**Kick-off: six-axis fiber laser welding robot on a pedestal**

Our customer supplies machine builders, who put robots into their own welding cells. They want a complete welding arm that they can anchor, plug in and program. Today they dress a bare arm themselves, and every cell comes out different. We expect to build 300 a year.

What it must do:
- Reach 1,411 mm from the base axis to the wrist centre and carry 6 kg, with the load's centre up to 150 mm in front of the tool face and 50 mm off its axis.
- Axis speeds, from the base outward: 175, 175, 210, 450, 450 and 630°/s.
- Repeat within ±0.1 mm.
- Swing at least 150° each way at the base.
- Weld with a 1.5 kW laser and feed 1.0 mm filler wire from a 15 kg spool carried on the robot.
- Keep its position when the power is off.

What it must fit:
- Tool face to ISO 9409-1-40-4-M6.
- The laser's fiber is 8 mm thick, ends in a rigid QBH plug 100 mm long, and may not bend under 100 mm radius.
- The arm's mounting face stands 400 mm above the floor, to suit the builders' weld tables. The anchored foot stays within 600 mm square.
- Single-phase 220 V, 4 kW. The controller, laser and chiller have their own cabinets. The controller's leads end in size 16B plugs.
- Protection to IP54, against weld dust and splashes.
- Under 310 kg in all, so that a small cell crane can set it down.

This is a middle-priced product: cost matters, but not ahead of a steady seam. We are a machining and assembly shop. We have no furnace for heat treatment and can't grind gear teeth, and this volume won't pay for permanent metal moulds.

The designer's answer:

**What the stretched arm asks**

The worst static case is the whole arm held out level. I split the reach into 170 mm from the base axis to the shoulder, 560 mm to the elbow, and a forearm that runs 670 mm forward on a line 120 mm above the elbow axis. That gives 170 + 560 + √(670² + 120²) = 1,411 mm. The tool face lies 100 mm past the wrist centre.

For masses I estimate 20 kg for the lower arm, 29 kg for the elbow with its wire feeder and hose boom, 8 kg for the forearm and 2 kg for the wrist. The shoulder then holds 9.81 × (20×0.28 + 29×0.57 + 8×1.03 + 2×1.28 + 6×1.48) ≈ 410 N·m.

This settles where the wire spool goes. On the elbow, close to the feeder, a full spool of 15.7 kg would add 88 N·m and bring the shoulder to 498 N·m. The reducer I want there is rated at 490. So the spool sits on the turret, and a liner takes the wire up to the feeder.

**Six drives**

The three big joints get cycloidal reducers and the three wrist joints get strain-wave units. I count on 80% efficiency in the first and 70% in the second. What each joint can give is the lesser of motor and reducer:

| Axis | Motor | Overall ratio | Static need | Rated | Peak |
|---|---|---|---|---|---|
| J1 | 1.5 kW | 105 | inertia only | 400 N·m | 1,200 |
| J2 | 2 kW | 105 | 410 | 490 | 1,225 |
| J3 | 750 W | 105 | 108 | 200 | 600 |
| J4 | 200 W | 53.6 | 16 | 24 | 72 |
| J5 | 200 W | 62.5 | 16 | 21 | 44 |
| J6 | 100 W | 40 | 3 | 7 | 23 |

J1 swings about 55 kg·m² with the arm stretched, so its peak torque gives at most 1,200/55 = 22 rad/s², and full speed in 0.14 s at best, since the motor's own rotor comes on top. The bearing in the J4 unit carries the whole forearm. It sees 9.81 × (8×0.24 + 2×0.49 + 6×0.69) = 69 N·m of tilt and is good for 258.

The J5 and J6 motors could sit at the elbow and drive through nested shafts. In the forearm they cost J3 only 9.81 × (1.3×0.49 + 0.65×0.56) ≈ 10 N·m, so they go there, each with a short toothed belt to the wrist. J6 then turns a corner through a bought pair of hardened mitre gears. Its belt ends on the J5 axis, so the controller must add 0.8 motor turns for each turn of J5.

**Getting twelve leads through a turning base**

A solid J1 reducer with a curved cable slot beside it is the cheaper unit. But I want ±170°, and a slot that long leaves a bridge of only 20°. I take a hollow reducer instead, with a guard tube of 40 mm bore on the axis. The motor stands beside it and drives through a 22:71 gear pair.

That pair is the only large gearing we cut ourselves. With no furnace and no tooth grinding, it is finish-hobbed in 42CrMo4 bought already quenched and tempered. The 0.07 mm of backlash sits ahead of a 32.54:1 reducer, so at full reach it shows as 0.07/71/32.54 × 1,411 = 0.04 mm.

The leads are gripped behind the connector plate and again high in the turret, with 770 mm loose between. At 170° that is 220° of twist a metre, and the leads are torsion cable for 360. In J4 the four wrist leads have about 450 mm between their grommets, so 150° makes 330° a metre. That is closer to the limit.

**The fiber stays outside**

A hollow wrist would look tidier. But the plug is rigid for 100 mm and the fiber then needs a 100 mm radius, while the tool face is only 100 mm from the wrist centre. The fiber can't make the turn inside. It runs with water, gas and wires in a 24 mm hose over a boom on the elbow, through bell mouths of 100 mm radius, and down to the head. The head leans 15° on its bracket so that plug and fiber pass beside the wrist. The hose ends in a clamp on an arm of the head, so its pull and twist stay off the plug.

The head is a bought wobble head rated at 2 kW. With sensor, brackets and clamp it takes about 3.7 kg of the payload.

**Castings, and what they ask of the shape**

At 300 a year, welding and machining each link from plate costs too much labour, and permanent moulds are ruled out. Sand casting with cores fits. It asks for 1.5° of draft, 2.5 mm of stock on machined faces, and openings that carry the cores. The two windows on the inner side of the lower arm are such openings.

Base, turret and lower arm are ductile iron. In aluminium the lower arm would be some 12 kg lighter, which saves J2 about 33 N·m, but at the same section it would bend about 2.4 times as far. Its narrowest part is about 94 × 72 mm with a 7 mm wall. With its rounded corners, even J2's full peak gives only 1,225,000/46,000 ≈ 27 MPa there, so stiffness decides and not strength. From the elbow outward mass counts more, and the housings are A356, bought in the T6 condition.

The pedestal is welded from two plates and a 350 mm square column with an 8 mm wall. Under J2's peak torque the column leans 10 µrad, or 0.014 mm at full reach. A 200 mm column of the same wall would give 0.08 mm, which adds to the arm's own sway whenever it speeds up or stops.

**When an axis overruns**

The stretched arm at J1's full speed carries ½ × 55 × 3.05² ≈ 256 J. A lug on the turret strikes a 20 mm mild steel pin in the base. The pin bends and is renewed, which is cheaper than a cracked casting. J2 and J3 run end-on into polyurethane buffers with 16 mm of stroke before the screw head is reached. On the masses above, J2 brings ½ × 36 × 3.05² ≈ 167 J, which is all that this stroke is drawn for. The motors' rotors come on top at every stop, so pin and buffers must be worked out again with them before release.

**Building it and keeping it running**

Base, J1 reducer and turret go together first and are set on the pedestal's dowels. The lower arm follows, then the elbow, built aside with its J3 and J4 drives. The wrist is built on the bench, and its slim M12 plugs pass through the J4 tube one by one as it is mounted. The harness comes made up on the connector plate and is drawn in through the rear window.

Lithium cells on a board behind that plate keep the encoders' turn counts. To change them, the plate comes out 150 mm with every lead on, fed by a slack loop under the deck. Each joint has a pair of 4 mm notches for a gauge key. The reducers sit on pilots without dowels, so an axis must be set and calibrated again after a change.

**Check against the brief**

- Reach: met, 1,411 mm.
- Payload 6 kg at the stated centre: met on static torque at every joint. J2 is tightest, at 410 of 490 N·m, on estimated masses.
- Speeds: to be tested. J5 asks for 75 × 62.5 = 4,690 rpm from a motor rated near 3,000, so the motors' top speeds must be confirmed on ordering.
- Repeatability ±0.1 mm: to be tested.
- Base swing: the bare arm has ±170°. The process hose may hold the dressed robot to less, so the 150° each way isn't shown. The hose's length and path must be worked out over the whole swing, then tested.
- Laser and wire: met by the 2 kW head for a 1.5 kW laser, the feeder for 0.8 to 1.6 mm wire, where 1.0 is asked, and the 15 kg spool.
- Position kept without power: the cells keep the turn counts, and a brake in each of the six motors holds the arm. J2's brake must hold 410/105 = 3.9 N·m, to be confirmed on ordering.
- Tool face, 16B plugs and 400 mm mounting height: met, with four M6 on a 40 mm circle, a 25 mm recess and a 6 mm dowel; two 16B housings; and 15 + 365.5 + 19.5 = 400 mm.
- Foot: met, 520 mm square.
- Fiber radius: held at the bell mouths. The free loop is to be tested over the working poses, and the hose rerouted if it bends the fiber under 100 mm.
- Supply: 220 V is met. The motors' ratings add up to 4.75 kW, so 4 kW holds only if they don't all work at full load together. That isn't shown: the draw over the hardest cycle, losses included, has to be calculated. To be tested.
- IP54: gaskets, O-rings, lip seals and grommets are in place. To be tested.
- Mass: estimated at 277 kg, under 310. To be weighed.
- Cost: not costed.

Besides the stops, two weak spots stay open. The hose clamp meets the wrist with J5 beyond about +50° and J6 between +15° and +165°, and likewise on the other side, so the controller must block those poses. We must ask the customer whether any seam needs them; if so, the hose arm has to be reshaped. The root of one buffer lug on the elbow may hold a small shrink void, and the first castings are to be sectioned there. If they show one, the root needs a chill or a thinner section.

design.py (build123d, millimetres) builds the pieces and their assembly, and ends with product, the parts list, where each made piece names the folder of its shop programs. Its other words: bodies: what moves as one, the first standing still; joins: how the copies of a body hold; joints: a tree, each at 0 in the pose drawn; couples: gears, screws, belts and cables; cables: drawn only; order: each copy with the way it comes from, and how far; show: about six seconds of the product at work; stands: false if it is held, hung or bolted down; mounted: what a wall, door or bench holds; yearly: how many are made in a year; spec: the ratings, loads, sizes and flows of such a product; drives: what moves each axis; tools: tool points with their payload; unit: two parts of one bought reducer or screw. Part 1 of 5:

FILE: design.py
"""Six-axis fiber laser welding robot: 1,411 mm reach, 6 kg payload, on its pedestal."""

import math
from bisect import bisect
from collections import namedtuple
from functools import cache
from itertools import accumulate

from build123d import *


# ---- Axes. In each link's own frame x points forward, y to the robot's left and z up.
PEDESTAL = 400  # height of the pedestal
SHOULDER_X, SHOULDER_Z = 170, 430
ARM_LENGTH, ELBOW_RISE, FOREARM_LENGTH, WRIST_LENGTH = 560, 120, 670, 100
POSE = {"J1": 52.5, "J2": -5, "J3": 16, "J4": -29, "J5": 63, "J6": -35}
RANGE = {"J1": (-170, 170), "J2": (-70, 150), "J3": (-90, 80), "J4": (-150, 150), "J5": (-120, 120), "J6": (-360, 360)}

# ---- Shop allowances
DRAFT, STOCK, LEAD_IN, PLAY = 1.5, 2.5, 0.6, 0.04
EDGE_BREAK = 0.4  # on the cut edges that a hand meets
PRESS, SNUG, SLIDE, FLOAT = 0.02, 0.01, 0.02, 0.5  # one ring of a support bearing is tight (N7, k5); the other slides (G7, g6) and has end float
NOTCH, SLIP = 4, 0.02  # zero marks: a notch on each side of a joint, lined up by a gauge key; play of a dowel in the piece that comes off
PITCH = {3: 0.5, 4: 0.7, 5: 0.8, 6: 1.0, 8: 1.25, 10: 1.5, 12: 1.75, 16: 2.0}
CLEAR = {3: 3.4, 4: 4.5, 5: 5.5, 6: 6.6, 8: 9, 10: 11, 12: 13.5, 16: 18}
HEAD = {3: 5.5, 4: 7, 5: 8.5, 6: 10, 8: 13, 10: 16, 12: 18, 16: 24}
KEY = {8: (2, 1.0), 14: (5, 2.3), 19: (6, 2.8), 22: (6, 2.8)}  # DIN 6885: width, and depth of the keyway in the hub
KEYWAY_D10 = {2: 2.05, 3: 3.05, 5: 5.07, 6: 6.07}  # the hubs' keyways have the free fit of DIN 6885, D10 on an h9 key; the end screw clamps each hub, so that it has no backlash
COVER_WALL, GASKET_T, GASKET = 4, 1, 0.8  # the gaskets as cut, and as squeezed
O_RING, O_GROOVE = 2, (2.6, 1.6)  # cord, and width and depth of its groove

Motor = namedtuple("Motor", "frame pilot pilot_h circle screw flange shaft collar tip key end_screw stator brake length")
MOTOR_130 = Motor(130, 110, 6, 145, 8, 12, 22, 8, 55, KEY[22], 8, 115, 158, 205)
MOTOR_130_LONG = MOTOR_130._replace(stator=127, brake=167, length=210)
MOTOR_80 = Motor(80, 70, 3, 90, 6, 8, 19, 5, 35, KEY[19], 6, 80, 112, 142)
MOTOR_60 = Motor(60, 50, 3, 70, 5, 8, 14, 4, 30, KEY[14], 4, 52, 78, 98)
MOTOR_40 = Motor(40, 30, 3, 46, 4, 7, 8, 4, 25, (3, 1.4), 3, 55, 80, 98)
Reducer = namedtuple("Reducer", "flange circle count screw nose pilot output out_circle out_count out_screw proud front back length bore")
J1_UNIT = Reducer(222, 202, 12, 10, 182, 176, 150, 118, 9, 12, 6, 25, 50, 78, 50)
J2_UNIT = Reducer(170, 158, 16, 6, 144, 140, 126, 96, 9, 10, 6, 20, 40, 65, 22)
J3_UNIT = Reducer(133, 123, 16, 5, 110, 113, 94, 70, 9, 8, 6, 20, 38, 62, 18)
J4_UNIT = Reducer(110, 102, 12, 4, 94, 90, 82, 70, 12, 5, 3, 7, 25, 52, 29)
J5_UNIT = Reducer(79, 71, 6, 4, 60, 48, 38, 27, 6, 5, 4, 20, 28, 29, 0)
J6_UNIT = Reducer(70, 62, 6, 4, 54, 46, 38, 22, 6, 4, 4, 20, 28, 31, 0)
CARRIER_SEAL = 40  # O-ring in the face of the J2 and J3 carriers
J2_FLANGE, RATING_PLATE = 170, (28, 60, 74)  # the round flange of the J2 motor; width and length of a large motor's rating plate, and its middle from the flange
B608, B688, B6901, B6805, B6807, B6808, B6812 = (8, 22, 7), (8, 16, 5), (12, 24, 6), (25, 37, 7), (35, 47, 7), (40, 52, 7), (60, 78, 10)
# The J5 and J6 units are of the input-shaft type: where the two bearings of each shaft begin, from the output face; the cup of the J5 flexspline; the snout of the J6 case
J5_BEARINGS, J6_BEARINGS, J5_CUP, J6_SNOUT = (4, 22), (29, 52), (35, 14), 33

# ---- Pedestal and base
FLOOR_PLATE, FLOOR_T, ANCHORS = 520, 15, 440
TOP_PLATE, TOP_T, COLUMN, COLUMN_WALL, ACCESS = 390, 19.5, 350, 8, 220  # the top is a 20 plate, ground flat after welding
FOOT, FOOT_T, FOOT_BOLTS, BOLT_SEAT = 380, 22, 310, 20
FOOT_DOWEL, FOOT_DOWELS = (10, 24), [(120, 150), (-120, -150)]
FOOT_SLOT_RUN = 2  # the first dowel locates the foot; the second clocks it, in a slot that points at the first and is this much longer than wide
DRUM, DRUM_H, IRON_WALL = 350, 158, 10
BOX_X, BOX_W, BOX_H, NECK_X, NECK_W = -290, 240, 138, -198, 180  # the connector box, and the neck that joins it to the drum
DECK_UNDER, DECK_TOP = 60, 80
EARTH_AT, EARTH_BOSS, SERVICE_PULL = (-240, 82, 98), 26, 150  # the earth screw faces the connector window; the plate comes out this far with all its leads on
DRAIN_ANGLE, DRAIN_BORE, DRAIN_SEAL, DRAIN_Z, DRAIN_RIB, DRAIN_PLUG = 260, 6, 8, 70, 22, 12  # J1 grease outlet: down between two carrier screws, then along a rib to the drum's wall
PLATE_W, PLATE_H, PLATE_T, PLATE_Z, PLATE_WINDOW = 224, 124, 5, 68, (190, 96, 8)
PLUG_Y, PLUG_HOLES, PLUG_WINDOW, PLUG_BODY = (68, 8), (32, 103), (35, 86), 93  # Han 16B bulkhead housings
BOARD, BOARD_Y, BOARD_HOLES, STANDOFF, TERMINAL_AT = (68, 86, 1.6), -56, (58, 76), 12, (0, 33)
CELL_Y, CELL_PEG, CELL_PEGS = (-25, -7, 11), 2.64, [(-23.25, 6), (23.25, -6)]  # AA cell holders
# J1 stop: a mild steel pin under a soft sleeve. An overrun at full speed (256 J) bends it 31 degrees at 23 kN, over 14 mm
STOP_R, STOP_PIN, STOP_SOCKET, STOP_PROUD, STOP_SLEEVE = 198, 20, 36, 25, (32, 28)
STOP_LUG, STOP_KNEE, STOP_FLANK = 35, 160, 35  # the lug's width; the height at which it strikes, under which its flanks fall back by this angle
# J2 and J3: buffers that are struck end on. The screw's head lies 16 under the face, which is the stroke for 167 J; J2 brings 147 J at full speed, J3 46 J
BUMPER, BUMPER_SEAT, BUMPER_GAP, BUMPER_LUG = (40, 34), 8, 2, (46, 16, 85)  # the lug's width at its face and at its tail, and its length
J1_MARK_X = 46

# ---- Turret
TABLE_UNDER, TABLE_TOP, J1_PAD = 162, 195, 222
MODULE, PINION_TEETH, GEAR_TEETH, GEAR_Z, GEAR_W, GEAR_CIRCLE, BACKLASH = 2, 22, 71, 172, 16, 82, 0.07  # backlash of the pair
PINION_WASHER = (30, 4)
J1_MOTOR_X = -MODULE * (PINION_TEETH + GEAR_TEETH) / 2
J1_TUBE, J1_TUBE_BORE, J1_TUBE_TOP, J1_TUBE_CIRCLE, J1_SEAL, J1_BEARING_Z = 46, 40, 232, 64, (46, 62, 7), 200
J1_TUBE_SEAL_Z = 88  # O-ring between the guard tube and the bore of the carrier
# Diameter of each power lead and encoder lead, from J1 to J6, and its place in the J1 tube
IN_J1_TUBE = [(11.5, 10.5, -3), (6, -9.5, 9.5), (11.5, -9, -6), (6, 6, 12), (8, -2, 12.5), (6, 11.5, 7), (6.5, 6, -12), (6, -13, 3), (6.5, -2, -13), (6, 3, 5.5), (6.5, 0, -1.5), (6, -5, 4)]
# The leads are gripped behind the connector plate and high in the turret, and lie loose between
GROMMET, GROMMET_SCREWS, GROMMET_PLATE_T, GROMMET_Z, GROMMET_AT, GROMMET_POST = 44, [(60, -5.5), (60, 5.5)], 5, 418, (38, -20), 60
HOOD, HOOD_FOOT, HOOD_SEAL_Z = 52, 223, 227.5  # it closes the way from the guard tube up to the grommet, and turns on the tube with an O-ring
BARREL, BARREL_RIGHT, BARREL_LEFT, CHEEK_Y, CHEEK_RIB = 186, -92, 30, -88, (108, 126, 338, 36)  # the rib on the left cheek: from x, to x, its top, and y
RECESS_X, NAMEPLATE, NAMEPLATE_AT = 132, (74, 76, 1), (-28, 280)
OUTLET_AT, FITTING, FITTING_CIRCLE, FITTING_BORE, CONDUIT, HOSE = (96, 296), 66, 55, 34, 40, 24
CONDUIT_GROMMET, CONDUIT_LEADS, CONDUIT_TURNS, GRIP_T = 38, 21, (110, -155), 8  # a grommet under each fitting seals and grips the leads: their circle, and how each is turned
SPOOL, SPOOL_W, SPOOL_BORE, SPOOL_X, SPOOL_Z, SPOOL_PAD_Y, SPOOL_PAD_Z = 270, 100, 52, -60, 408, 122, 345
SPOOL_STEP, HUB_START, BRACKET_T, BRACKET_R = 52, 11, 5, 7.5
LINER, LINER_EYE, LINER_TAB = 4, (-125, 115), 26  # wire liner; its anchor on a tangent of the wire pack, from the middle of the spool
J2_STOP = (135, 60, 7, -126)  # where a buffer meets the lower arm: along it, across it, the lean of its edge there, and y

# ---- Lower arm: rows are z, back, front, outer side, inner side, fullness, parting
ARM_FACE, ARM_SEAT, ARM_FLOOR, ARM_CAP, ARM_PARTING, ARM_WALL = -94, -98, -116, -160, -124, 7
ARM_ROWS = [(z, -half, half, outer, inner, 5, ARM_PARTING) for z, half, outer, inner in [
    (-88, 88, -157, -97), (12, 87, -157, -97), (60, 77, -158, -97), (120, 62, -160, -95), (210, 53, -161, -90), (410, 47, -160, -88),
    (470, 51, -158, -94), (520, 64, -157, -97), (552, 68, -157, -97), (628, 68, -157, -97)]]
WINDOW, WINDOW_Z = (38, 74), (215, 381)
ARM_HOLLOW, ARM_HOLLOW_R = (107, 481), 5  # the ends of the cored room between the hubs, and the radius of their corners
CLAMP_Z, CLAMP_Y, CLAMP_X, CLAMP_SCREWS, CLAMP_H, CONDUIT_U, HOSE_U = (225, 410), -174, 6, 88, 28, -16, 23
J2_CAP, J3_CAP, CAP_T = 118, 94, 3  # openings over the screw circles

# ---- Elbow: rows are x, bottom, top, left, right, fullness, parting
ELBOW_REAR, ELBOW_NOSE, ELBOW_SIDE, ELBOW_TOP, ELBOW_UNDER, ELBOW_WALL = -150, 230, 92, 199, -74, 7
ELBOW_ROWS = [(-158, -48, 182, -84, 74, 5, 0), (-100, -59, 189, -87, 78, 5, 0), (-10, -63, 194, -88, 80, 4.5, 0), (38, -50, 195, -87, 80, 4, 0),
              (72, -6, 194, -84, 79, 3.6, 0), (106, 36, 192, -77, 75, 2.7, 0), (150, 50, 189, -69, 69, 2.1, 0), (195, 56, 184, -64, 64, 2, 0), (238, 58, 182, -62, 62, 2, 0)]
J3_BARREL, J3_MOTOR_Y, J3_STOP = 152, 7, (100, 50, 7, -120)  # the stops are on the far side
SIDE_COVER, SIDE_DEPTH, BULGE, BULGE_DEPTH = (-112, 66, -66, 140, 45), 22, 116, 68
SIDE_SCREWS = [(-103, 90), (-103, -10), (-45, -57), (46, -46), (57, 90), (-23, 131)]
REAR_COVER, REAR_DEPTH = (-70, 80, -42, 176, 46), 106
REAR_SCREWS = [(-61, 120), (-61, 15), (-10, -33), (60, -22), (71, 125), (5, 167)]
WRIST_SOCKET_AT, WRIST_SOCKET_PITCH, WRIST_SOCKET_IN, WRIST_PLUG, WRIST_PLUG_OUT, SOCKET_PLATE = (-35, 46), 24, 16, 15, 36, (30, 122, 3)  # four M12 connectors
WRIST_LEADS, WRIST_ARCHES, J4_GRIP_TURN, FOREARM_GRIP = 12, (22, 22, 29, 29), -30, 15  # a grommet grips them at each end of the J4 tube: their circle, their bends behind it, the way of its plate, and its depth in the forearm
INLET_AT, FEEDER_PAD = (-98, 42), (-42, 15, 96, 46)  # conduit inlet; centre and screw spacing of the feeder pad

# ---- Belts, HTD 5M
BELT_PITCH, BELT_W, BELT_T, PULLEY_W, PULLEY_RIM, PULLEY_NOSE = 5, 9, 2, 11.5, 1.5, 2
GROOVE_R, GROOVE_DEPTH, GROOVE_FLARE, GROOVE_TIP = 1.65, 2.2, 6, 0.5
J4_BELT, J5_BELT, J6_BELT = (300, 28, 30), (475, 20, 25), (340, 25, 20)  # length, teeth on the motor, teeth on the driven shaft
J4_LEAN, MOTOR_PLATE_T, END_WASHER = 28, 3, (42, 3)
DRIVE_TUBE, DRIVE_BORE, J4_TUBE, J4_TUBE_BORE, J4_HUB, J4_BUSH = B6807[0], 30, B6805[0], 23, 18, (33, 6, 5)  # the bush: across, its seat, and the radius of its mouth
SHAFT_COLLAR, SHAFT_END, BELT_START, J4_PULLEY_END, J4_SET_SCREWS = 4, 18, 7.5, 40, 26  # from the face that carries the motor plate

# ---- Forearm and wrist, measured from the wrist centre; J4_OUTPUT and J4_FACE from the elbow axis
J4_OUTPUT, J4_FACE, J4_FLANGE, J4_CIRCLE, J4_SPIGOT, J4_SCREW_STEP = 227, 243, 124, 111, 42, 20
FOREARM_REAR, FOREARM_FLANGE_T = J4_FACE - FOREARM_LENGTH, 14
NECK_ROWS = [(-421, -38, 38, -38, 38, 2, 0), (-375, -39, 39, -39, 39, 2, 0), (-330, -41, 41, -41, 41, 2.1, 0), (-285, -43, 43, -44, 44, 2.7, 0),
             (-245, -45, 45, -47, 47, 3.6, 0), (-205, -45, 45, -48, 48, 4, 0)]
NECK_ROOM = [(-408, -32, 32, -32, 32, 2, 0), (-330, -35, 35, -35, 35, 2.1, 0), (-285, -37, 37, -38, 38, 2.7, 0), (-245, -39, 39, -41, 41, 3.6, 0),
             (-200, -41, 41, -42, 42, 4, 0), (-79, -41, 41, -42, 42, 4, 0)]
FORK_SIDE, FORK_GAP, FORK_ROOT, FORK_HALF, FORK_REAR = 50, 38, -72, 46, -244
BELT_COVER_DEPTH, BELT_COVER_SCREWS = 29, [(x, z) for x in (-52, -132, -212) for z in (-39, 39)]
WRIST_HUB, WRIST_SIDE, WRIST_BARREL, J5_OUTPUT, J6_OUTPUT = 80, 36.5, 73, 26, 86
CARTRIDGE, CARTRIDGE_FLANGE, CARTRIDGE_CIRCLE, CROSS_SEAL, LOAD_RING = 44, 66, 56, (12, 24, 5), (38, 16, 1.5)
MITRE, MITRE_SPIRAL, MITRE_SHIM = (1.25, 20, 25), 35, (8, 14, 0.5)  # module, teeth, mounting distance; the shims are chosen to set the mesh
TOOL_FLANGE, TOOL_CIRCLE, TOOL_RECESS, TOOL_RECESS_DEPTH, TOOL_DOWEL = 50, 40, 25, 6, 6  # ISO 9409-1-40-4-M6

# ---- Welding outfit. The sensor is measured from the face of the tool flange, the head along its beam.
ADAPTOR, ADAPTOR_H, SENSOR, SENSOR_END, SENSOR_CIRCLE, SENSOR_HOLES = 68, 22, 52, 88, 60, 34
HEAD_BLOCK, HEAD_HOLES, HEAD_BRACKET_T = (-74, 8, 24, 100, 156), [(-22, 109), (0, 109), (-22, 148), (0, 148)], 10
HEAD_TILT, HEAD_MIDDLE, HEAD_SEAT = 15, (-11, 128), (-8, 134)  # the head leans on its bracket, so that the fiber passes beside the wrist; the middle of its screws on the head, and from the flange
HEAD_DOWEL, HEAD_DOWELS = (4, 10), [(-11, 109), (-11, 148)]
DIAMOND_SHANK, DIAMOND_LAND, DIAMOND_FLANK = (3, 4), 1, 35  # a pilot or a round dowel locates each joint of the tool, and a diamond pin clocks it: its shank, the width of its two lands, and the angle of its flanks
FIBER_U, FIBER_W, FIBER, FIBER_PLUG, NOZZLE_U, NOZZLE_TUBE, FOCUS = -55, 12, 8, 100, -25, 16, 262
PLUG_WATER, PLUG_JACKET, WATER_UNION = -16, (-66, -40), (9, 12)  # water in the fiber's plug: the line of its two unions, and the ends of its jacket
HOSE_GAP, HOSE_ARM, HOSE_ARM_HOLES = 12, (24, 10), [(FIBER_U, 109), (FIBER_U, 148)]  # the hose ends this far behind the plug, in a clamp on an arm of the head
HOSE_CLAMP, HOSE_CLAMP_SCREWS, HOSE_SQUEEZE, HOSE_GUARD = (44, 24), 34, 1, 30
GUIDE_D, GUIDE_LENGTH, GUIDE_ANGLE, GUIDE_THREAD, STICK_OUT, TIP_LENGTH, TIP_BORE = 10, 50, 40, 5, 10, 20, 1.15  # a straight guide that points at the focus
GUIDE_AT, GUIDE_HELD, GUIDE_CLAMP_T, GUIDE_CLAMP_W, UNION_H = 204, 66, 12, 22, 15
FEEDER_Z, FEEDER_LEGS, FEEDER_LIP, FEEDER_X, FEEDER_WIRE = 258, (-32, 62), 38, (-105, 55), (112, 330)
BOOM, BOOM_WALL, BOOM_START, BOOM_RUNS, BOOM_ANGLE, BOOM_R = 25, 2, (-45, -62, 228), (150, 314, 55), 36, 75
PROCESS_PLUG = 44  # on the floor, at the end of the leads in the grey hose
BOOM_FOOT, SADDLE_EYE, SADDLE_RISE, SADDLE_T = (65, 50, 35), 38, 38, 20
TRUMPET, TRUMPET_BORE, TRUMPET_FLARE, FIBER_BEND = (49, 33), 34, 18, 100  # on each side of the saddle a bell mouth keeps the fiber to its least radius


# ================================================================ Planes, outlines and machined features
UP, DOWN, LEFT, RIGHT, FRONT, REAR = (0, 0, 1), (0, 0, -1), (0, 1, 0), (0, -1, 0), (1, 0, 0), (-1, 0, 0)
CENTRE = [(0, 0)]


def facing(way, x=0, y=0, z=0):
    """The plane through a point that looks the given way."""
    return Plane((x, y, z), x_dir=LEFT if way[0] else FRONT, z_dir=way)


def ring(circle, count, start=0):
    return [(circle / 2 * math.cos(a), circle / 2 * math.sin(a)) for a in (math.radians(start + 360 * k / count) for k in range(count))]


def grid(w, h, u=0, v=0):
    return [(u + a * w / 2, v + b * h / 2) for a, b in ((-1, -1), (1, -1), (1, 1), (-1, 1))]


def flipped(points):
    """The same points, seen from the other side."""
    return [(u, -v) for u, v in points]


def outline(corners):
    """A face through corners (u, v), (u, v, radius) or (u, v, -chamfer)."""
    spots, edges, ends = [Vector(c[0], c[1]) for c in corners], [], []
    for k, (corner, p) in enumerate(zip(corners, spots)):
        size = corner[2] if len(corner) > 2 else 0
        a, b = (spots[k - 1] - p).normalized(), (spots[(k + 1) % len(spots)] - p).normalized()
        half = math.acos(max(-1, min(1, a.dot(b)))) / 2
        reach = size / math.tan(half) if size > 0 else -size
        ends.append((p + a * reach, p + (a + b).normalized() * (size / math.sin(half) - size) if size > 0 else None, p + b * reach))
    for (start, middle, end), following in zip(ends, ends[1:] + ends[:1]):
        if (end - start).length > 1e-6:
            edges.append(Edge.make_line(start, end) if middle is None else Edge.make_three_point_arc(start, middle, end))
        if (following[0] - end).length > 1e-6:
            edges.append(Edge.make_line(end, following[0]))
    sheet = Face(Wire(edges))
    return sheet if sheet.normal_at().Z > 0 else -sheet


def slab(u0, u1, v0, v1, radius, grow=0):
    return outline([(u, v, max(radius + grow, 0)) for u, v in ((u0 - grow, v0 - grow), (u1 + grow, v0 - grow), (u1 + grow, v1 + grow), (u0 - grow, v1 + grow))])


def oblong(w, h, radius, u=0, v=0):
    return slab(u - w / 2, u + w / 2, v - h / 2, v + h / 2, radius)


def disc(d, u=0, v=0):
    return Face(Wire.make_circle(d / 2, Plane((u, v, 0))))


def half_section(corners):
    """The half section (radius, z) of a round piece."""
    return Plane.XZ * outline(corners)


def spun(corners, plane=Plane.XY):
    return plane * Solid.revolve(half_section(corners), 360, Axis.Z)


def prism(sheet, plane, start, end):
    return plane * Solid.extrude(sheet.moved(Pos(0, 0, start)), (0, 0, end - start))


def pad(sheet, plane, height, edge=0, draft=DRAFT):
    """A drafted pad that stands on a plane, its top edge rounded."""
    solid = Solid.extrude_taper(sheet, (0, 0, height), draft)
    return plane * (solid.fillet(edge, solid.faces().sort_by(Axis.Z)[-1].edges()) if edge else solid)


def lens(sheet, right, left, edge=0, y=0):
    """A side outline (x, z), drafted both ways from the parting at y."""
    return pad(sheet, facing(RIGHT, y=y), right, edge).fuse(pad(sheet, facing(RIGHT, y=y), left, edge).mirror(facing(RIGHT, y=y)))


def end_draft(x, way):
    """All that lies beyond an end face at x, which is drafted both ways from the parting at y = 0."""
    lean = 200 * math.tan(math.radians(DRAFT)) * way
    return prism(outline([(x, 0), (x - lean, 200), (x + 60 * way, 200), (x + 60 * way, -200), (x - lean, -200)]), Plane.XY, -300, 600)


Cut = namedtuple("Cut", "kind name plane points d depth")


def face(name, plane, d, height=12, points=CENTRE):
    """A flat face: all that stands over the plane within a circle is cleared."""
    return Cut("face", name, plane, points, d, height)


def patch(name, plane, sheet, height=4):
    """A flat face that is cleared within an outline."""
    return Cut("patch", name, plane, CENTRE, sheet, height)


def seat(name, plane, d, depth, points=CENTRE):
    """An H7 bore with a lead-in."""
    return Cut("seat", name, plane, points, d, depth)


def bore(name, plane, d, depth, points=CENTRE):
    return Cut("bore", name, plane, points, d, depth)


def holes(name, plane, points, d, depth):
    return Cut("hole", name, plane, points, d, depth)


def dowels(name, plane, points, d, depth):
    return Cut("ream", name, plane, points, d, depth)


def dowel_slot(name, plane, points, d, depth, run):
    """A slot at the second of two dowels, in line with the first; its flanks fit the dowel."""
    first, second = (Vector(p) for p in points)
    half = (second - first).normalized() * run / 2
    return Cut("slot", name, plane, [(end.X, end.Y) for end in (second - half, second + half)], d, depth)


def taps(name, plane, points, d, depth):
    """Tapped holes; the core hole goes three pitches further."""
    return Cut("tap", name, plane, points, d, depth)


def notch(name, plane, start, end, depth, width=NOTCH):
    """A straight cut between two points."""
    return Cut("notch", name, plane, [start, end], width, depth)


def slot(start, end, width):
    run = Vector(end) - Vector(start)
    return (Pos(Vector(start) + run / 2) * Rot(0, 0, math.degrees(math.atan2(run.Y, run.X))) * oblong(run.length + width, width, width / 2))


def cutter(cut):
    if cut.kind == "patch":
        return prism(cut.d, Plane.XY, 0, cut.depth)
    r, deep = cut.d / 2, -cut.depth
    if cut.kind == "face":
        return spun([(0, 0), (r, 0), (r, cut.depth), (0, cut.depth)])
    if cut.kind == "back":
        return spun([(r, 0), (r + 18, 0), (r + 18, deep), (r, deep)])
    if cut.kind == "seat":
        return spun([(0, 0), (r + LEAD_IN, 0), (r, -LEAD_IN), (r, deep), (0, deep)])
    if cut.kind == "tap":
        core, floor = r - PITCH[cut.d] / 2, deep - 3 * PITCH[cut.d]
        return spun([(0, 0), (r, 0), (r, deep), (core, deep), (core, floor), (0, floor)])
    return spun([(0, 0), (r, 0), (r, deep), (0, deep)])


def machine(cuts):
    """Takes the machined features off the piece that is being built."""
    for cut in cuts:
        if cut.kind in ("notch", "slot"):
            add(prism(slot(*cut.points, cut.d), cut.plane, -cut.depth, 1), mode=Mode.SUBTRACT, clean=False)
        else:
            tool = cutter(cut)
            add([tool.moved(cut.plane.location * Pos(u, v)) for u, v in cut.points], mode=Mode.SUBTRACT, clean=False)


def threads(cuts):
    return [{"male": False, "d": c.d, "pitch": PITCH[c.d], "from": list(c.plane.from_local_coords((u, v, 0))), "to": list(c.plane.from_local_coords((u, v, -c.depth)))}
            for c in cuts if c.kind == "tap" for u, v in c.points]


def face_groove(o_ring):
    """The half section of the groove for an O-ring in the face z = 0."""
    return half_section(grid(*O_GROOVE, (o_ring + O_RING) / 2, O_GROOVE[1] / 2))


def buffer_seat(x, z, angle, side, stop):
    """The face of a stop lug. The lower arm leaves the joint at (x, z) at an angle from upright; side 1 is its edge toward greater angles."""
    along, across, lean, y = stop
    heading = lambda a: Vector(math.sin(math.radians(a)), 0, math.cos(math.radians(a)))
    out = heading(angle + side * (90 - lean))
    return Plane(Vector(x, y, z) + heading(angle) * along + heading(angle + side * 90) * across + out * (BUMPER_GAP + BUMPER[1]), x_dir=RIGHT, z_dir=-out)


def buffer_lug(face_plane, root):
    """A lug that backs a buffer: it stands on the wall at y = root, and runs out behind as a gusset."""
    wide, narrow, length = BUMPER_LUG
    top, back = face_plane.origin.Y - BUMPER[0] / 2 - 2, -face_plane.z_dir
    floor = Plane((face_plane.origin.X, root, face_plane.origin.Z), x_dir=back, z_dir=RIGHT)
    lean = (root - face_plane.origin.Y) * math.tan(math.radians(DRAFT)) + STOCK
    lug = pad(outline([(-lean, -wide / 2, 3), (14, -wide / 2, 10), (length, -narrow / 2, 6), (length, narrow / 2, 6), (14, wide / 2, 10), (-lean, wide / 2, 3)]), floor, root - top)
    return lug - floor * prism(outline([(22, root - top + 1), (length + 2, 18), (length + 2, root - top + 1)]), Plane.XZ, -wide, wide)


def buffer_cuts(seats):
    """Each seat is cut by the side of an end mill."""
    side, r, half = lambda plane: Plane(plane.origin + Vector(RIGHT) * (BUMPER[0] / 2 + 2), x_dir=plane.z_dir, z_dir=RIGHT), 10, BUMPER_LUG[0] / 2 + 3
    return [cut for k, plane in enumerate(seats, 1) for cut in (notch(f"buffer seat {k}", side(plane), (r, -half), (r, half), BUMPER[0] + 3, 2 * r), taps(f"stop screw {k}", plane, CENTRE, 10, 20))]


def bent_section(path):
    """The section of a bracket whose mid-line runs through the path, with square bends."""
    spots, sides = [Vector(*p) for p in path], {1: [], -1: []}
    ways = [(b - a).normalized() for a, b in zip(spots, spots[1:])]
    for k, p in enumerate(spots):
        before, after = ways[max(k - 1, 0)], ways[min(k, len(ways) - 1)]
        turn = round(before.cross(after).Z)
        across = Vector(0, 0, 1).cross(before + after) * BRACKET_T / (2 if turn else 4)
        for side, corners in sides.items():
            q = p + across * side
            corners.append((q.X, q.Y, abs(turn) * (BRACKET_R + BRACKET_T * (turn != side))))
    return outline(sides[1] + sides[-1][::-1])


def gear_outline(teeth):
    """Involute teeth of 20 degrees, the first on +x."""
    pitch = MODULE * teeth / 2
    base, root, tip = pitch * math.cos(math.radians(20)), pitch - 1.25 * MODULE, pitch + MODULE
    roll = lambda r: math.tan(math.acos(min(base / r, 1))) - math.acos(min(base / r, 1))
    half = lambda r: (math.pi * MODULE - BACKLASH) / (4 * pitch) + roll(pitch) - roll(r)
    spot = lambda r, a: Vector(r * math.cos(a), r * math.sin(a))
    radii, step, edges = [root + (tip - root) * k / 6 for k in range(7)], 2 * math.pi / teeth, []
    for a in (k * step for k in range(teeth)):
        edges += [Edge.make_spline([spot(r, a - half(r)) for r in radii]), Edge.make_three_point_arc(spot(tip, a - half(tip)), spot(tip, a), spot(tip, a + half(tip))),
                  Edge.make_spline([spot(r, a + half(r)) for r in radii[::-1]]), Edge.make_three_point_arc(spot(root, a + half(root)), spot(root, a + step / 2), spot(root, a + step - half(root)))]
    return Face(Wire(edges))


def keyway(shaft, key):
    return slab(0, shaft / 2 + key[1], -KEYWAY_D10[key[0]] / 2, KEYWAY_D10[key[0]] / 2, 0)


def fitted_key(shaft, key, start, end):
    """The key that a bought shaft comes with."""
    return prism(slab(shaft / 2 - 1, shaft / 2 + key[1] - 0.2, PLAY / 2 - key[0] / 2, key[0] / 2 - PLAY / 2, 0), Plane.XY, start, end)


def sink(motor):
    """How far a wrist motor's flange lies under the face that carries its plate."""
    return motor.tip - SHAFT_END


def pitch_radius(teeth):
    return BELT_PITCH * teeth / (2 * math.pi)


def pulley_radius(teeth):
    return round(pitch_radius(teeth) - 0.57, 2)


def centres(belt):
    """The distance between the shafts that a belt of this length gives."""
    length, a, b = belt[0], pitch_radius(belt[1]), pitch_radius(belt[2])
    free = length - math.pi * (a + b)
    return round((free + math.sqrt(free ** 2 - 8 * (a - b) ** 2)) / 4, 1)


# ================================================================ Lofted bodies
def section(x, y0, y1, z0, z1, n, mid, slope, side):
    """The outline across X at x: y0 to y1 wide at height mid, z0 to z1 high. n: 2 an ellipse, 3 full, 6 nearly square; (above, below) if they differ. Both halves lean in from mid by slope, the draft."""
    y, half, edges = (y0 + y1) / 2, (y1 - y0) / 2, []
    for high, power in zip((z1 - mid, z0 - mid), n if isinstance(n, tuple) else (n, n)):
        if abs(high) < 1e-6:
            edges.append(Edge.make_line((x, y1, mid), (x, y0, mid)))
            continue
        lean = min(slope * abs(high), 0.6 * half)
        turns = [k * math.pi / 400 for k in range(401)]
        rise = [abs(math.sin(t)) ** (2 / power) if 0 < k < 400 else 0 for k, t in enumerate(turns)]
        fine = [Vector(x, y + (half - lean * r) * math.copysign(abs(math.cos(t)) ** (2 / power), math.cos(t)), mid + high * r) for t, r in zip(turns, rise)]
        run = [0, *accumulate((b - a).length for a, b in zip(fine, fine[1:]))]
        spots = [(bisect(run, s := run[-1] * k / 12) - 1, s) for k in range(1, 12)]
        points = [fine[0], *(fine[i] + (fine[i + 1] - fine[i]) * ((s - run[i]) / (run[i + 1] - run[i])) for i, s in spots), fine[-1]]
        ways = [Vector(0, -lean, way * high).normalized() * (run[-1] / 12) for way in (1, -1)]
        edges.append(Edge.make_spline(points, ways, parameters=list(range(13)), scale=False))
    return Wire([edges[side < 0], Edge.make_line((x, y0, mid), (x, y1, mid))] if side else edges)


def rounded(s, depth, how):
    """Rows that close the end s over depth: a "dome", a barrel about "y" or "z" (which narrows at its tip, for draft), or "flat" with an edge of that radius."""
    x, y0, y1, z0, z1, n, mid = s
    y, out = (y0 + y1) / 2, []
    for f in (0.12, 0.2, 0.3, 0.4, 0.5, 0.6, 0.7, 0.8, 0.87, 0.93, 0.97, 0.99, 1):
        fy, fz = {"dome": (f, f), "y": (1, f), "z": (f, 1 - (1 - f) ** 4 * 1.3), "flat": (1, 1)}[how]
        edge = abs(depth) * (1 - f) * (how == "flat")
        out.append((x + depth * (1 - math.sqrt(1 - f * f)), y + (y0 - y) * fy + edge, y + (y1 - y) * fy - edge, mid + (z0 - mid) * fz + edge, mid + (z1 - mid) * fz - edge, n, mid))
    return out


def even(rows):
    """Rows at even steps, on curves that pass through the given ones and never overshoot them: a loft through uneven sections bulges."""
    flat = [(*r[:5], *(r[5] if isinstance(r[5], tuple) else (r[5], r[5])), r[6]) for r in rows]
    steps = [math.hypot(b[0] - a[0], max(abs(v - u) for u, v in zip(a[1:5], b[1:5]))) for a, b in zip(flat, flat[1:])]
    rates = [[(v - u) / h for u, v in zip(a, b)] for a, b, h in zip(flat, flat[1:], steps)]
    slopes = [rates[0], *([2 * p * q / (p + q) if p * q > 0 else 0 for p, q in zip(a, b)] for a, b in zip(rates, rates[1:])), rates[-1]]
    out, count = [], min(max(round(sum(steps) / 15), 20), 40)
    for i in range(count):
        s, k = i * sum(steps) / (count - 1), 0
        while k < len(steps) - 1 and s > steps[k]:
            s, k = s - steps[k], k + 1
        t, h = s / steps[k], steps[k]
        r = [(1 + 2 * t) * (1 - t) ** 2 * a + t * (1 - t) ** 2 * h * p + t * t * (3 - 2 * t) * b + t * t * (t - 1) * h * q for a, b, p, q in zip(flat[k], flat[k + 1], slopes[k], slopes[k + 1])]
        out.append((*r[:5], (r[5], r[6]), r[7]))
    return out


def laid(rows, wall, start, end, past):
    rows = [(*r[:5], r[5] if len(r) > 5 else 2.5, r[6] if len(r) > 6 else (r[3] + r[4]) / 2) for r in rows]
    if wall:
        slope = lambda k, i: (rows[min(k + 1, len(rows) - 1)][i] - rows[max(k - 1, 0)][i]) / (rows[min(k + 1, len(rows) - 1)][0] - rows[max(k - 1, 0)][0])
        rows = [(r[0], *(r[i] + wall * math.hypot(1, slope(k, i)) * (1 if i % 2 else -1) for i in range(1, 5)), *r[5:]) for k, r in enumerate(rows)]
    for way, how in ((1, start), (-1, end)):
        first, rest = (rows[0], rows[1:]) if way > 0 else (rows[-1], rows[-2::-1])
        first = (first[0] + way * (wall if how else -past * bool(wall)), *first[1:])
        rows = ((rounded(first, way * max(how[0] - wall, 1), how[1]) if how else [first]) + rest)[::way]
    return even(rows)


def body(rows, wall=0.0, start=None, end=None, side=0, past=1.0, draft=1.5, at=Plane.XY):
    """A smooth solid along X through rows (x, y0, y1, z0, z1, n, mid); n and mid may be left off; mid = z0 (a flat bottom) is for solid bodies with square or dome ends only.
    start, end: (depth, "dome", "y", "z" or "flat") closes that end inside the first or last x, round or with an edge radius, and the next row lies further in than depth; None cuts it square and leaves it open.
    With wall: the room inside, which runs past an open end. side: 1 or -1 gives only what lies above or below mid; a room then reaches 1 past it, so that a half shell is the one less the other. at: where X, Y and Z lie."""
    rows = [(*r[:6], r[6] - side * bool(wall)) for r in laid(rows, wall, start, end, past)]
    near = [(rows[max(k - 1, 0)], rows[min(k + 1, len(rows) - 1)]) for k in range(len(rows))]
    steep = [min(math.hypot(1, max(abs(b[1] - a[1]), abs(b[2] - a[2])) / (b[0] - a[0])), 4) for a, b in near]
    return Solid.make_loft([at * section(*r, math.tan(math.radians(draft)) * s, side) for r, s in zip(rows, steep)])


# ================================================================ Base
J1_CARRIER_SCREWS = ring(J1_UNIT.out_circle, J1_UNIT.out_count)
CONNECTOR_FACE = facing(REAR, BOX_X, 0, PLATE_Z)
PLATE_SCREWS = grid(PLATE_W - 16, PLATE_H - 40) + grid(sum(PLUG_Y), PLATE_H - 14)
J1_STOP, EARTH = facing(UP, -STOP_R, 0, BOX_H + 3), Plane(EARTH_AT, x_dir=UP, z_dir=REAR)
DRAIN_AT = ring(J1_UNIT.out_circle, 1, DRAIN_ANGLE)
DRAIN = facing(RIGHT, DRAIN_AT[0][0], -DRUM / 2 - 3, DRAIN_Z)
FOOT_DOWEL_HOLE = (FOOT_DOWEL[0] + SLIP, FOOT_DOWEL[1] / 2 + 1)
BASE_CUTS = [
    face("foot", facing(DOWN), 700),
    face("underside of the deck", facing(DOWN, z=DECK_UNDER), J1_UNIT.output + 10, 6),
    bore("guard tube passage", facing(DOWN, z=DECK_UNDER), J1_UNIT.bore + 1, DECK_TOP - DECK_UNDER + 1),
    holes("carrier screws", facing(DOWN, z=DECK_UNDER), J1_CARRIER_SCREWS, CLEAR[12], DECK_TOP - DECK_UNDER + 8),
    taps("guard tube screws", facing(DOWN, z=DECK_UNDER), ring(J1_TUBE_CIRCLE, 4, 45), 5, 11),
    face("reducer boss", facing(UP, z=DECK_TOP + 4), J1_UNIT.output + 30, 6),
    seat("carrier pilot", facing(UP, z=DECK_TOP + 4), J1_UNIT.output, 4),
    holes("pocket for the drain's O-ring", facing(UP, z=DECK_TOP), DRAIN_AT, DRAIN_SEAL + 2 * O_RING, O_GROOVE[1]),
    holes("grease outlet", facing(UP, z=DECK_TOP), DRAIN_AT, DRAIN_BORE, DECK_TOP - DRAIN_Z),
    holes("drain", DRAIN, CENTRE, DRAIN_PLUG - PITCH[DRAIN_PLUG], round(DRAIN_AT[0][1] - DRAIN.origin.Y) + 4),
    taps("drain plug", DRAIN, CENTRE, DRAIN_PLUG, 18),
    face("bolt seats", facing(UP, z=BOLT_SEAT), 34, 3, grid(FOOT_BOLTS, FOOT_BOLTS)),
    holes("foot bolts", facing(DOWN), grid(FOOT_BOLTS, FOOT_BOLTS), CLEAR[16], FOOT_T),
    dowels("foot dowel", facing(DOWN), flipped(FOOT_DOWELS)[:1], *FOOT_DOWEL_HOLE),
    dowel_slot("foot dowel slot", facing(DOWN), flipped(FOOT_DOWELS), *FOOT_DOWEL_HOLE, FOOT_SLOT_RUN),
    face("stop pad", J1_STOP, STOP_SLEEVE[0] + 4, 5),
    seat("stop pin", J1_STOP, STOP_PIN, STOP_SOCKET),
    notch("J1 zero mark", facing(UP, z=DRUM_H), (J1_MARK_X, DRUM / 2 - 22), (J1_MARK_X, DRUM / 2), 5),
    face("connector face", CONNECTOR_FACE, 320),
    taps("connector plate screws", CONNECTOR_FACE, PLATE_SCREWS, 5, 10),
    face("earth boss", EARTH, EARTH_BOSS - 4, 4),
    taps("earth screw", EARTH, CENTRE, 6, 11),
]


def box_plan(rear, front, grow, radius):
    """The connector box on its neck, seen from above."""
    side = [(rear, BOX_W / 2 + grow, radius), (NECK_X + grow, BOX_W / 2 + grow, radius), (NECK_X + grow, NECK_W / 2 + grow, radius), (front, NECK_W / 2 + grow, radius)]
    return outline([(x, -y, r) for x, y, r in side] + side[::-1])


@cache
def base_skin():
    floor = facing(UP, z=-STOCK)
    with BuildPart() as skin:
        add(pad(oblong(FOOT + 1, FOOT + 1, 30), floor, FOOT_T + STOCK, 4))
        add(spun([(0, 5), (DRUM / 2 + 11, 5), (DRUM / 2 + 10, FOOT_T + 1), (DRUM / 2 + 4, FOOT_T + 4, 10), (DRUM / 2, DRUM_H, 3), (0, DRUM_H)]))
        add(pad(box_plan(BOX_X - 5.8, -60, 4, 10), floor, BOX_H + STOCK, 5))
        add(pad(disc(STOP_SLEEVE[0] + 3, -STOP_R), facing(UP, z=BOX_H - 2), 7, draft=5))
    return skin.part


@cache
def base_cores():
    """The room over the deck, and the room under it that runs on into the connector box."""
    inside, boss, floor = DRUM / 2 - IRON_WALL, J1_UNIT.output / 2 + 10, DECK_TOP - 4
    upper = spun([(0, DECK_TOP + 4 + STOCK), (boss, DECK_TOP + 4 + STOCK), (boss + 2, floor, 4), (inside + 2, floor, 10), (inside, DRUM_H), (inside - 2, DRUM_H + 25), (0, DRUM_H + 25)])
    rib = prism(oblong(DRAIN_RIB, DRAIN_RIB - 1, 8), DRAIN, boss - 8 + DRAIN.origin.Y, 0)
    with BuildPart() as lower:
        add(spun([(0, -30), (150, -30), (152, -STOCK), (152, FOOT_T - 2, 4), (inside + 3, FOOT_T + 4, 6), (inside + 3, DECK_UNDER + 3, 10), (80, DECK_UNDER + 3, 4), (76, DECK_UNDER - STOCK),
                  (J1_TUBE / 2 - 2, DECK_UNDER - STOCK), (J1_TUBE / 2 - 3, DECK_TOP + 4 + STOCK), (0, DECK_TOP + 4 + STOCK)]))
        room = prism(box_plan(BOX_X + 16, -85, -IRON_WALL, 10), Plane.XY, IRON_WALL, BOX_H - IRON_WALL)
        add(room.fillet(6, room.faces().sort_by(Axis.Z)[-1].edges()) - spun([(0, DECK_UNDER), (DRUM / 2 + 3, DECK_UNDER, 6), (DRUM / 2 + 3, BOX_H - 26), (DRUM / 2 + 38, BOX_H - 22), (DRUM / 2 + 40, DRUM_H), (0, DRUM_H)]))
        add(pad(disc(STOP_PIN + 32, -STOP_R), facing(DOWN, z=BOX_H - 4), STOP_SOCKET + 2, 6, 5), mode=Mode.SUBTRACT)  # boss round the stop pin
        add(pad(disc(EARTH_BOSS), EARTH.offset(EARTH_AT[0] - NECK_X), NECK_X - EARTH_AT[0] + STOCK, draft=4), mode=Mode.SUBTRACT)
        add(rib, mode=Mode.SUBTRACT)
        add(prism(oblong(*PLATE_WINDOW), CONNECTOR_FACE, -20, 12))
    return [upper - rib, lower.part]


def make_base():
    with BuildPart() as base:
        add(base_skin())
        add(base_cores(), mode=Mode.SUBTRACT)
        machine(BASE_CUTS)
    return base.part


# ================================================================ Turret
J1_CASE_Z = DECK_TOP + J1_UNIT.back
J1_MOTOR = facing(UP, J1_MOTOR_X, 0, J1_PAD)
J2_MOTOR = facing(LEFT, SHOULDER_X, BARREL_LEFT, SHOULDER_Z)
J2_MOUTH = facing(RIGHT, SHOULDER_X, BARREL_RIGHT, SHOULDER_Z)
J2_CASE = facing(RIGHT, SHOULDER_X, ARM_SEAT + J2_UNIT.back, SHOULDER_Z)
OUTLET = facing(RIGHT, OUTLET_AT[0], BARREL_RIGHT, OUTLET_AT[1])
SPOOL_PAD, SPOOL_SCREWS = facing(LEFT, SPOOL_X, SPOOL_PAD_Y, SPOOL_PAD_Z), grid(50, 20)
NAME_FACE, NAME_SCREWS = facing(FRONT, RECESS_X, *NAMEPLATE_AT), grid(NAMEPLATE[0] - 14, NAMEPLATE[1] - 14)
J1_PORTS, J2_PORT = [(-12, -57), (-12, 57)], facing(FRONT, SHOULDER_X + BARREL / 2 - 2, -22, SHOULDER_Z)
FITTING_SCREWS, J1_CASE_SCREWS = ring(FITTING_CIRCLE, 4, 45), ring(J1_UNIT.circle, J1_UNIT.count, 15)
J2_STOPS = [buffer_seat(SHOULDER_X, SHOULDER_Z, RANGE["J2"][k], side, J2_STOP) for k, side in ((1, 1), (0, -1))]
TUB_PLAN = [(230, 24), (56, 30, 40), (-8, 120, 45), (-260, 104), (-260, -100), (-30, -114, 150), (62, CHEEK_Y, 150), (230, CHEEK_Y + 1)]
WELL_PLAN = [(RECESS_X - 10, 18, 8), (51, 21, 49), (-13, 110, 36), (-260, 94), (-260, -90), (-31, -104, 140), (61, CHEEK_Y + 10, 160), (RECESS_X - 10, CHEEK_Y + 10, 8)]
TUB_SIDE = [(-122, TABLE_TOP - 8), (148, TABLE_TOP - 8), (150, 235, 80), (205, 365), (150, 440), (70, 414, 80), (-112, 398, 40)]

TURRET_CUTS = [
    face("J1 reducer face", facing(DOWN, z=J1_CASE_Z), J1_UNIT.flange + 20),
    seat("J1 reducer pilot", facing(DOWN, z=J1_CASE_Z), J1_UNIT.pilot, J1_UNIT.length - J1_UNIT.back + 2),
    face("bearing boss", facing(DOWN, z=J1_BEARING_Z - 2), B6812[1] + 18, 4),
    seat("centre gear bearing", facing(DOWN, z=J1_BEARING_Z - 2), B6812[1] + SLIDE, B6812[2] + 2 + FLOAT),
    bore("clearance for the inner ring", facing(DOWN, z=J1_BEARING_Z + B6812[2] + FLOAT), B6812[1] - 7, 1),
    notch("J1 zero mark", facing(DOWN, z=TABLE_UNDER), (J1_MARK_X, 22 - DRUM / 2), (J1_MARK_X, -DRUM / 2 - 3), 9),
    taps("J1 case screws", facing(DOWN, z=J1_CASE_Z), J1_CASE_SCREWS, 10, 18),
    patch("J1 motor pad", J1_MOTOR, oblong(MOTOR_130.frame + 3, MOTOR_130.frame + 3, 28)),
    face("seal boss", facing(UP, z=J1_PAD), J1_SEAL[1] + 11, 4),
    face("grease port seats", facing(UP, z=J1_PAD - 5), 18, 3, J1_PORTS),
    seat("J1 motor pilot", J1_MOTOR, MOTOR_130.pilot, MOTOR_130.pilot_h + 1),
    bore("pinion pocket", J1_MOTOR.offset(-MOTOR_130.pilot_h - 1), 56, 60),
    seat("lip seal", facing(UP, z=J1_PAD), J1_SEAL[1], J1_SEAL[2]),
    bore("guard tube passage", facing(UP, z=J1_PAD - J1_SEAL[2]), J1_TUBE + 6, 6),
    taps("J1 motor screws", J1_MOTOR, ring(MOTOR_130.circle, 4, 45), 8, 15),
    taps("J1 grease ports", facing(UP, z=J1_PAD - 5), J1_PORTS, 10, 24),
    face("barrel, arm side", J2_MOUTH, BARREL + 6, 5),
    bore("J2 reducer recess", J2_MOUTH, J2_UNIT.flange + 2, J2_UNIT.back - J2_UNIT.proud),
    seat("J2 reducer pilot", J2_CASE, J2_UNIT.pilot, J2_UNIT.length - J2_UNIT.back + 2),
    taps("J2 case screws", J2_CASE, ring(J2_UNIT.circle, J2_UNIT.count), 6, 12),
    face("conduit pad", OUTLET, FITTING + 8, 6),
    bore("conduit outlet", OUTLET, FITTING_BORE, 18),
    seat("conduit grommet", OUTLET, CONDUIT_GROMMET, GRIP_T),
    taps("conduit fitting screws", OUTLET, FITTING_SCREWS, 4, 17),
    notch("J2 zero mark", J2_MOUTH, (J2_UNIT.flange / 2 - 2, 0), (BARREL / 2 + 3, 0), 5),
    *buffer_cuts(J2_STOPS),
    taps("grommet plate screws", facing(UP, z=GROMMET_Z), GROMMET_SCREWS, 5, 11),
    face("barrel, motor side", J2_MOTOR, BARREL + 14, 5),
    seat("J2 motor pilot", J2_MOTOR, MOTOR_130.pilot, 20),
    taps("J2 motor screws", J2_MOTOR, ring(MOTOR_130.circle, 4, 45), 8, 15),
    holes("lifting eye", facing(LEFT, SHOULDER_X - 22, 22, SHOULDER_Z + 110), CENTRE, 14, 31),
    face("spool pad", SPOOL_PAD, 96, 6),
    taps("spool bracket screws", SPOOL_PAD, SPOOL_SCREWS, 8, 20),
    face("J2 grease port seat", J2_PORT, 18, 6),
    taps("J2 grease port", J2_PORT, CENTRE, 10, 28),
    taps("nameplate screws", NAME_FACE, NAME_SCREWS, 3, 12),
]


@cache
def turret_inserts():
    """The turntable, the motor pad, the shoulder barrel and the shelf for the grommet plate: the bodies that reach into the motor well."""
    table = spun([(0, TABLE_UNDER), (DRUM / 2 - IRON_WALL - 2, TABLE_UNDER), (DRUM / 2, TABLE_UNDER + 3), (DRUM / 2, TABLE_TOP - 2, 12), (100, TABLE_TOP + 4), (0, TABLE_TOP + 5)])
    plan = [(J1_MOTOR_X - 66, -67, 30), (0, -72, 14), (46, -20, 30), (40, 30, 20), (0, 72, 14), (J1_MOTOR_X - 66, 67, 30)]
    right, left, r = BARREL_RIGHT - STOCK, BARREL_LEFT + STOCK, BARREL / 2
    barrel = spun([(0, right), (r - 1, right), (r + 1.2, -11, 3), (r + 4.7, -7, 2), (r + 5, 0), (r + 4, left), (0, left)], facing(LEFT, SHOULDER_X, 0, SHOULDER_Z))
    floor = facing(UP, z=J1_PAD - 4)
    shelf = lens(slab(GROMMET_SCREWS[0][0] - 6, SHOULDER_X - r + 12, GROMMET_Z - 20, GROMMET_Z, 2), 14, 27)
    return table, prism(outline(plan), Plane.XY, TABLE_TOP - 6, J1_PAD - 3) + prism(disc(116), Plane.XY, TABLE_TOP - 6, J1_PAD - 3) + [pad(sheet, floor, 4 + STOCK, draft=5) for sheet in (oblong(MOTOR_130.frame, MOTOR_130.frame, 28, J1_MOTOR_X), disc(J1_SEAL[1] + 10))], barrel, shelf


def stop_lug():
    """The J1 stop lug runs back over the turntable as a rib, to the foot of the cheeks. Its flanks fall back, so that the bending pin keeps to the knee, close under the rib."""
    root, inner, low, half = RECESS_X + 8, DRUM / 2 + 5, BOX_H + 8, STOP_LUG / 2
    side = [(root, TABLE_UNDER + 2), (inner, TABLE_UNDER + 2, 4), (inner, low, 4), (STOP_R + 10, low, 5), (STOP_R + 10, TABLE_TOP - 2, 14), (root, TABLE_TOP + 7)]
    flank = [(half + (z - STOP_KNEE) * math.tan(math.radians(STOP_FLANK)), z) for z in (low - 1, TABLE_TOP + 8)]
    return lens(outline(side), half, half, 2) & prism(outline(flank + [(-y, z) for y, z in flank[::-1]]), Plane.YZ, root - 1, STOP_R + 12)


def pinion_boss():
    """It closes the pinion's pocket under the turntable."""
    return spun([(0, GEAR_Z - 24), (37, GEAR_Z - 24, 8), (39, TABLE_TOP), (0, TABLE_TOP)], facing(UP, J1_MOTOR_X))


@cache
def turret_skin():
    lug = [(SHOULDER_X - 62, SHOULDER_Z + 55), (SHOULDER_X + 22, SHOULDER_Z + 70), (SHOULDER_X - 6, SHOULDER_Z + 127, 16), (SHOULDER_X - 42, SHOULDER_Z + 127, 16)]
    with BuildPart() as skin:
        add(list(turret_inserts()))
        add(spun([(0, J1_CASE_Z - STOCK - 3), (J1_UNIT.flange / 2 + 3, J1_CASE_Z - STOCK), (J1_UNIT.flange / 2 + 3, TABLE_TOP - 8), (0, TABLE_TOP - 8)]))  # reducer ring
        add(prism(outline(TUB_PLAN), Plane.XY, TABLE_TOP - 20, 470) & lens(outline(TUB_SIDE), 130, 130))
        add(lens(outline(lug), 7, 21, 3))  # lifting lug
        add([stop_lug(), pinion_boss()])
        add(pad(slab(*CHEEK_RIB[:2], TABLE_TOP - 10, CHEEK_RIB[2], 6), facing(RIGHT, y=-20), CHEEK_RIB[3] - 20, 3, 3).mirror(Plane.XZ))
        add(pad(slab(J1_MARK_X - 19, J1_MARK_X + 19, TABLE_UNDER + 5, TABLE_TOP + 17, 9), facing(RIGHT), 176, 3).mirror(Plane.XZ))  # rib that ends in the zero mark
        add(pad(disc(FITTING + 6, *OUTLET_AT), facing(RIGHT, y=CHEEK_Y + 5), CHEEK_Y + 5 - BARREL_RIGHT + STOCK, draft=5))
        add([buffer_lug(plane, CHEEK_Y + 18) for plane in J2_STOPS])
        add(pad(oblong(76, 46, 12), SPOOL_PAD.offset(-12), 12 + STOCK, draft=3))
    return skin.part


@cache
def turret_cores():
    """Under the turntable with the gear room; the motor well; the recess between the cheeks; the shoulder barrel."""
    table, motor_pad, barrel, shelf = turret_inserts()
    skirt, rim, pilot, web = DRUM / 2 - IRON_WALL, J1_UNIT.flange / 2 + 2, J1_UNIT.pilot / 2 - 3, TABLE_TOP - 12
    under = spun([(0, J1_CASE_Z - 34), (skirt, J1_CASE_Z - 26), (skirt, web, 8), (rim, web + 4, 6), (rim, J1_CASE_Z - STOCK), (pilot, J1_CASE_Z - STOCK),
                  (pilot, GEAR_Z + GEAR_W + 3.5, 4), (52, GEAR_Z + GEAR_W + 3.5), (50, J1_BEARING_Z - 4.5), (22, J1_BEARING_Z - 4.5), (22, J1_PAD + STOCK), (0, J1_PAD + STOCK)])
    under -= [pinion_boss() - prism(disc(2 * pilot + 8), Plane.XY, 0, TABLE_TOP)]
    well = prism(outline(WELL_PLAN), Plane.XY, 0, 500) & lens(slab(-185, 160, TABLE_TOP - 12, 462, 6), 130, 130)
    recess = lens(slab(RECESS_X - 20, 222, 214, 385, 8), -CHEEK_Y - 15, 13).split(facing(FRONT, RECESS_X))
    mouth, recess_r, room = BARREL_RIGHT - STOCK, J2_UNIT.flange / 2 - 2, J2_UNIT.pilot / 2 - 4
    shoulder = spun([(0, mouth - 25), (recess_r - 2, mouth - 25), (recess_r, mouth), (recess_r, J2_CASE.origin.Y - 3), (room, J2_CASE.origin.Y - 3), (room, BARREL_LEFT - 18, 6),
                     (51, BARREL_LEFT - 18), (51, BARREL_LEFT + STOCK), (49, BARREL_LEFT + 28), (0, BARREL_LEFT + 28)], facing(LEFT, SHOULDER_X, 0, SHOULDER_Z))
    return [under, well - [table, motor_pad, barrel, shelf], recess - barrel, shoulder]


def make_turret():
    with BuildPart() as turret:
        add(turret_skin())
        add(turret_cores(), mode=Mode.SUBTRACT)
        machine(TURRET_CUTS)
    return turret.part


# ================================================================ Lower arm
ALONG_ARM = Plane((0, 0, 0), x_dir=UP, z_dir=LEFT)
HUBS = [(0, J2_UNIT, J2_CAP), (ARM_LENGTH, J3_UNIT, J3_CAP)]
CLAMP_HOLES = [(CLAMP_X + way * CLAMP_SCREWS / 2, z) for z in CLAMP_Z for way in (-1, 1)]


def cap_screws(opening):
    return ring(opening + 11, 4, 45)


def hub_cuts(z, unit, opening):
    inner, outer, floor = facing(LEFT, 0, ARM_FACE, z), facing(RIGHT, 0, ARM_CAP, z), facing(RIGHT, 0, ARM_FLOOR, z)
    return [face("hub, inner side", inner, unit.flange + 6, 5), seat("carrier pilot", inner, unit.output, ARM_FACE - ARM_SEAT),
            face("hub, outer side", outer, opening + 32, 5), bore("cap opening", outer, opening, 16), face("screw seat", floor, opening - 4, 4),
            holes("carrier screws", floor, ring(unit.out_circle, unit.out_count), CLEAR[unit.out_screw], ARM_SEAT - ARM_FLOOR + 1),
            taps("grease port", floor, CENTRE, 10, ARM_SEAT - ARM_FLOOR + 3), taps("cap screws", outer, cap_screws(opening), 4, 9),
            notch("zero mark", inner, (unit.output / 2 + 8, 0), (unit.flange / 2 + 6, 0), 9)]


ARM_CUTS = [*hub_cuts(*HUBS[0]), *hub_cuts(*HUBS[1]),
            face("clamp lugs", facing(RIGHT, y=CLAMP_Y), CLAMP_SCREWS + 32, 5, [(CLAMP_X, z) for z in CLAMP_Z]), taps("clamp screws", facing(RIGHT, y=CLAMP_Y), CLAMP_HOLES, 6, 12)]


@cache
def arm_skin():
    with BuildPart() as skin:
        add(body(ARM_ROWS, start=(-ARM_ROWS[0][0], "z"), end=(ARM_ROWS[-1][0] - ARM_LENGTH, "z"), at=ALONG_ARM))
        for z, unit, opening in HUBS:
            add(pad(disc(unit.flange - 6, 0, -z), facing(LEFT, y=ARM_FLOOR), ARM_FACE + STOCK - ARM_FLOOR, draft=3))
            add(pad(disc(opening + 26, 0, z), facing(RIGHT, y=ARM_PARTING - 12), ARM_PARTING - 12 + STOCK - ARM_CAP, draft=3))
        add([pad(oblong(CLAMP_SCREWS + 22, 24, 10, CLAMP_X, z), facing(RIGHT, y=ARM_PARTING), ARM_PARTING + STOCK - CLAMP_Y, draft=3) for z in CLAMP_Z])
    return skin.part


@cache
def arm_cores():
    """The hollow of the arm, which is carried by prints through the two windows, and the two hub cups."""
    rows = [(ARM_HOLLOW[0], -64, 64, -159, -96, 5, ARM_PARTING), *ARM_ROWS[3:7], (ARM_HOLLOW[1], -53, 53, -158, -95, 5, ARM_PARTING)]
    with BuildPart() as hollow:
        add(body(rows, ARM_WALL, at=ALONG_ARM))
        add(lens(slab(-90, 90, *ARM_HOLLOW, 0), 50, 50, y=ARM_PARTING), mode=Mode.INTERSECT)  # both ends have draft in the core box
        fillet(hollow.faces().filter_by(GeomType.PLANE).edges().filter_by(GeomType.LINE, reverse=True), ARM_HOLLOW_R)
        add([pad(oblong(WINDOW[0] + 2, WINDOW[1] + 2, WINDOW[0] / 2, 0, -z), facing(LEFT, y=ARM_FLOOR), 52, draft=2) for z in WINDOW_Z])
    cups = [spun([(0, -ARM_FLOOR + STOCK), (opening / 2 + 14, -ARM_FLOOR + STOCK, 8), (opening / 2 + 13, -ARM_CAP - 14, 8), (opening / 2 - 3, -ARM_CAP - 14),
                  (opening / 2 - 3, STOCK - ARM_CAP), (opening / 2 - 5, 28 - ARM_CAP), (0, 28 - ARM_CAP)], facing(RIGHT, z=z)) for z, unit, opening in HUBS]
    return [hollow.part, *cups]


def make_lower_arm():
    with BuildPart() as arm:
        add(arm_skin())
        add(arm_cores(), mode=Mode.SUBTRACT)
        machine(ARM_CUTS)
    return arm.part


# ================================================================ Elbow housing
ALONG_X = facing(RIGHT)
J3_MOUTH, J3_CASE, J3_MOTOR = facing(RIGHT, y=BARREL_RIGHT), facing(RIGHT, y=ARM_SEAT + J3_UNIT.back), facing(LEFT, y=J3_MOTOR_Y)
SIDE_FACE, REAR_FACE = facing(LEFT, y=ELBOW_SIDE), facing(REAR, ELBOW_REAR)
J4_MOUTH, J4_CASE, J4_REAR = facing(FRONT, ELBOW_NOSE, 0, ELBOW_RISE), facing(FRONT, J4_OUTPUT - J4_UNIT.back, 0, ELBOW_RISE), facing(REAR, ELBOW_REAR, 0, ELBOW_RISE)
J4_MOTOR = facing(REAR, ELBOW_REAR, centres(J4_BELT) * math.sin(math.radians(J4_LEAN)), ELBOW_RISE - centres(J4_BELT) * math.cos(math.radians(J4_LEAN)))
J4_GRIP = Plane(J4_REAR.location * Rot(0, 0, J4_GRIP_TURN))
J4_PLATE_SCREWS = [(-12, 42), (24, 42), (24, -42), (-42, -8)]
J3_STOPS = [buffer_seat(0, 0, 180 - RANGE["J3"][k], side, J3_STOP) for k, side in ((1, -1), (0, 1))]
WRIST_SOCKET, WRIST_SOCKET_SCREWS = facing(REAR, ELBOW_REAR, *WRIST_SOCKET_AT), [(0, v * (SOCKET_PLATE[1] / 2 - 6)) for v in (-1, 1)]
WRIST_SOCKETS = [(0, WRIST_SOCKET_PITCH * (k - 1.5)) for k in range(4)]
INLET, FEEDER_SEAT, J3_PORT = facing(DOWN, *INLET_AT, ELBOW_UNDER), facing(UP, *FEEDER_PAD[:2], ELBOW_TOP), facing(DOWN, 0, -28, 3 - J3_BARREL / 2)
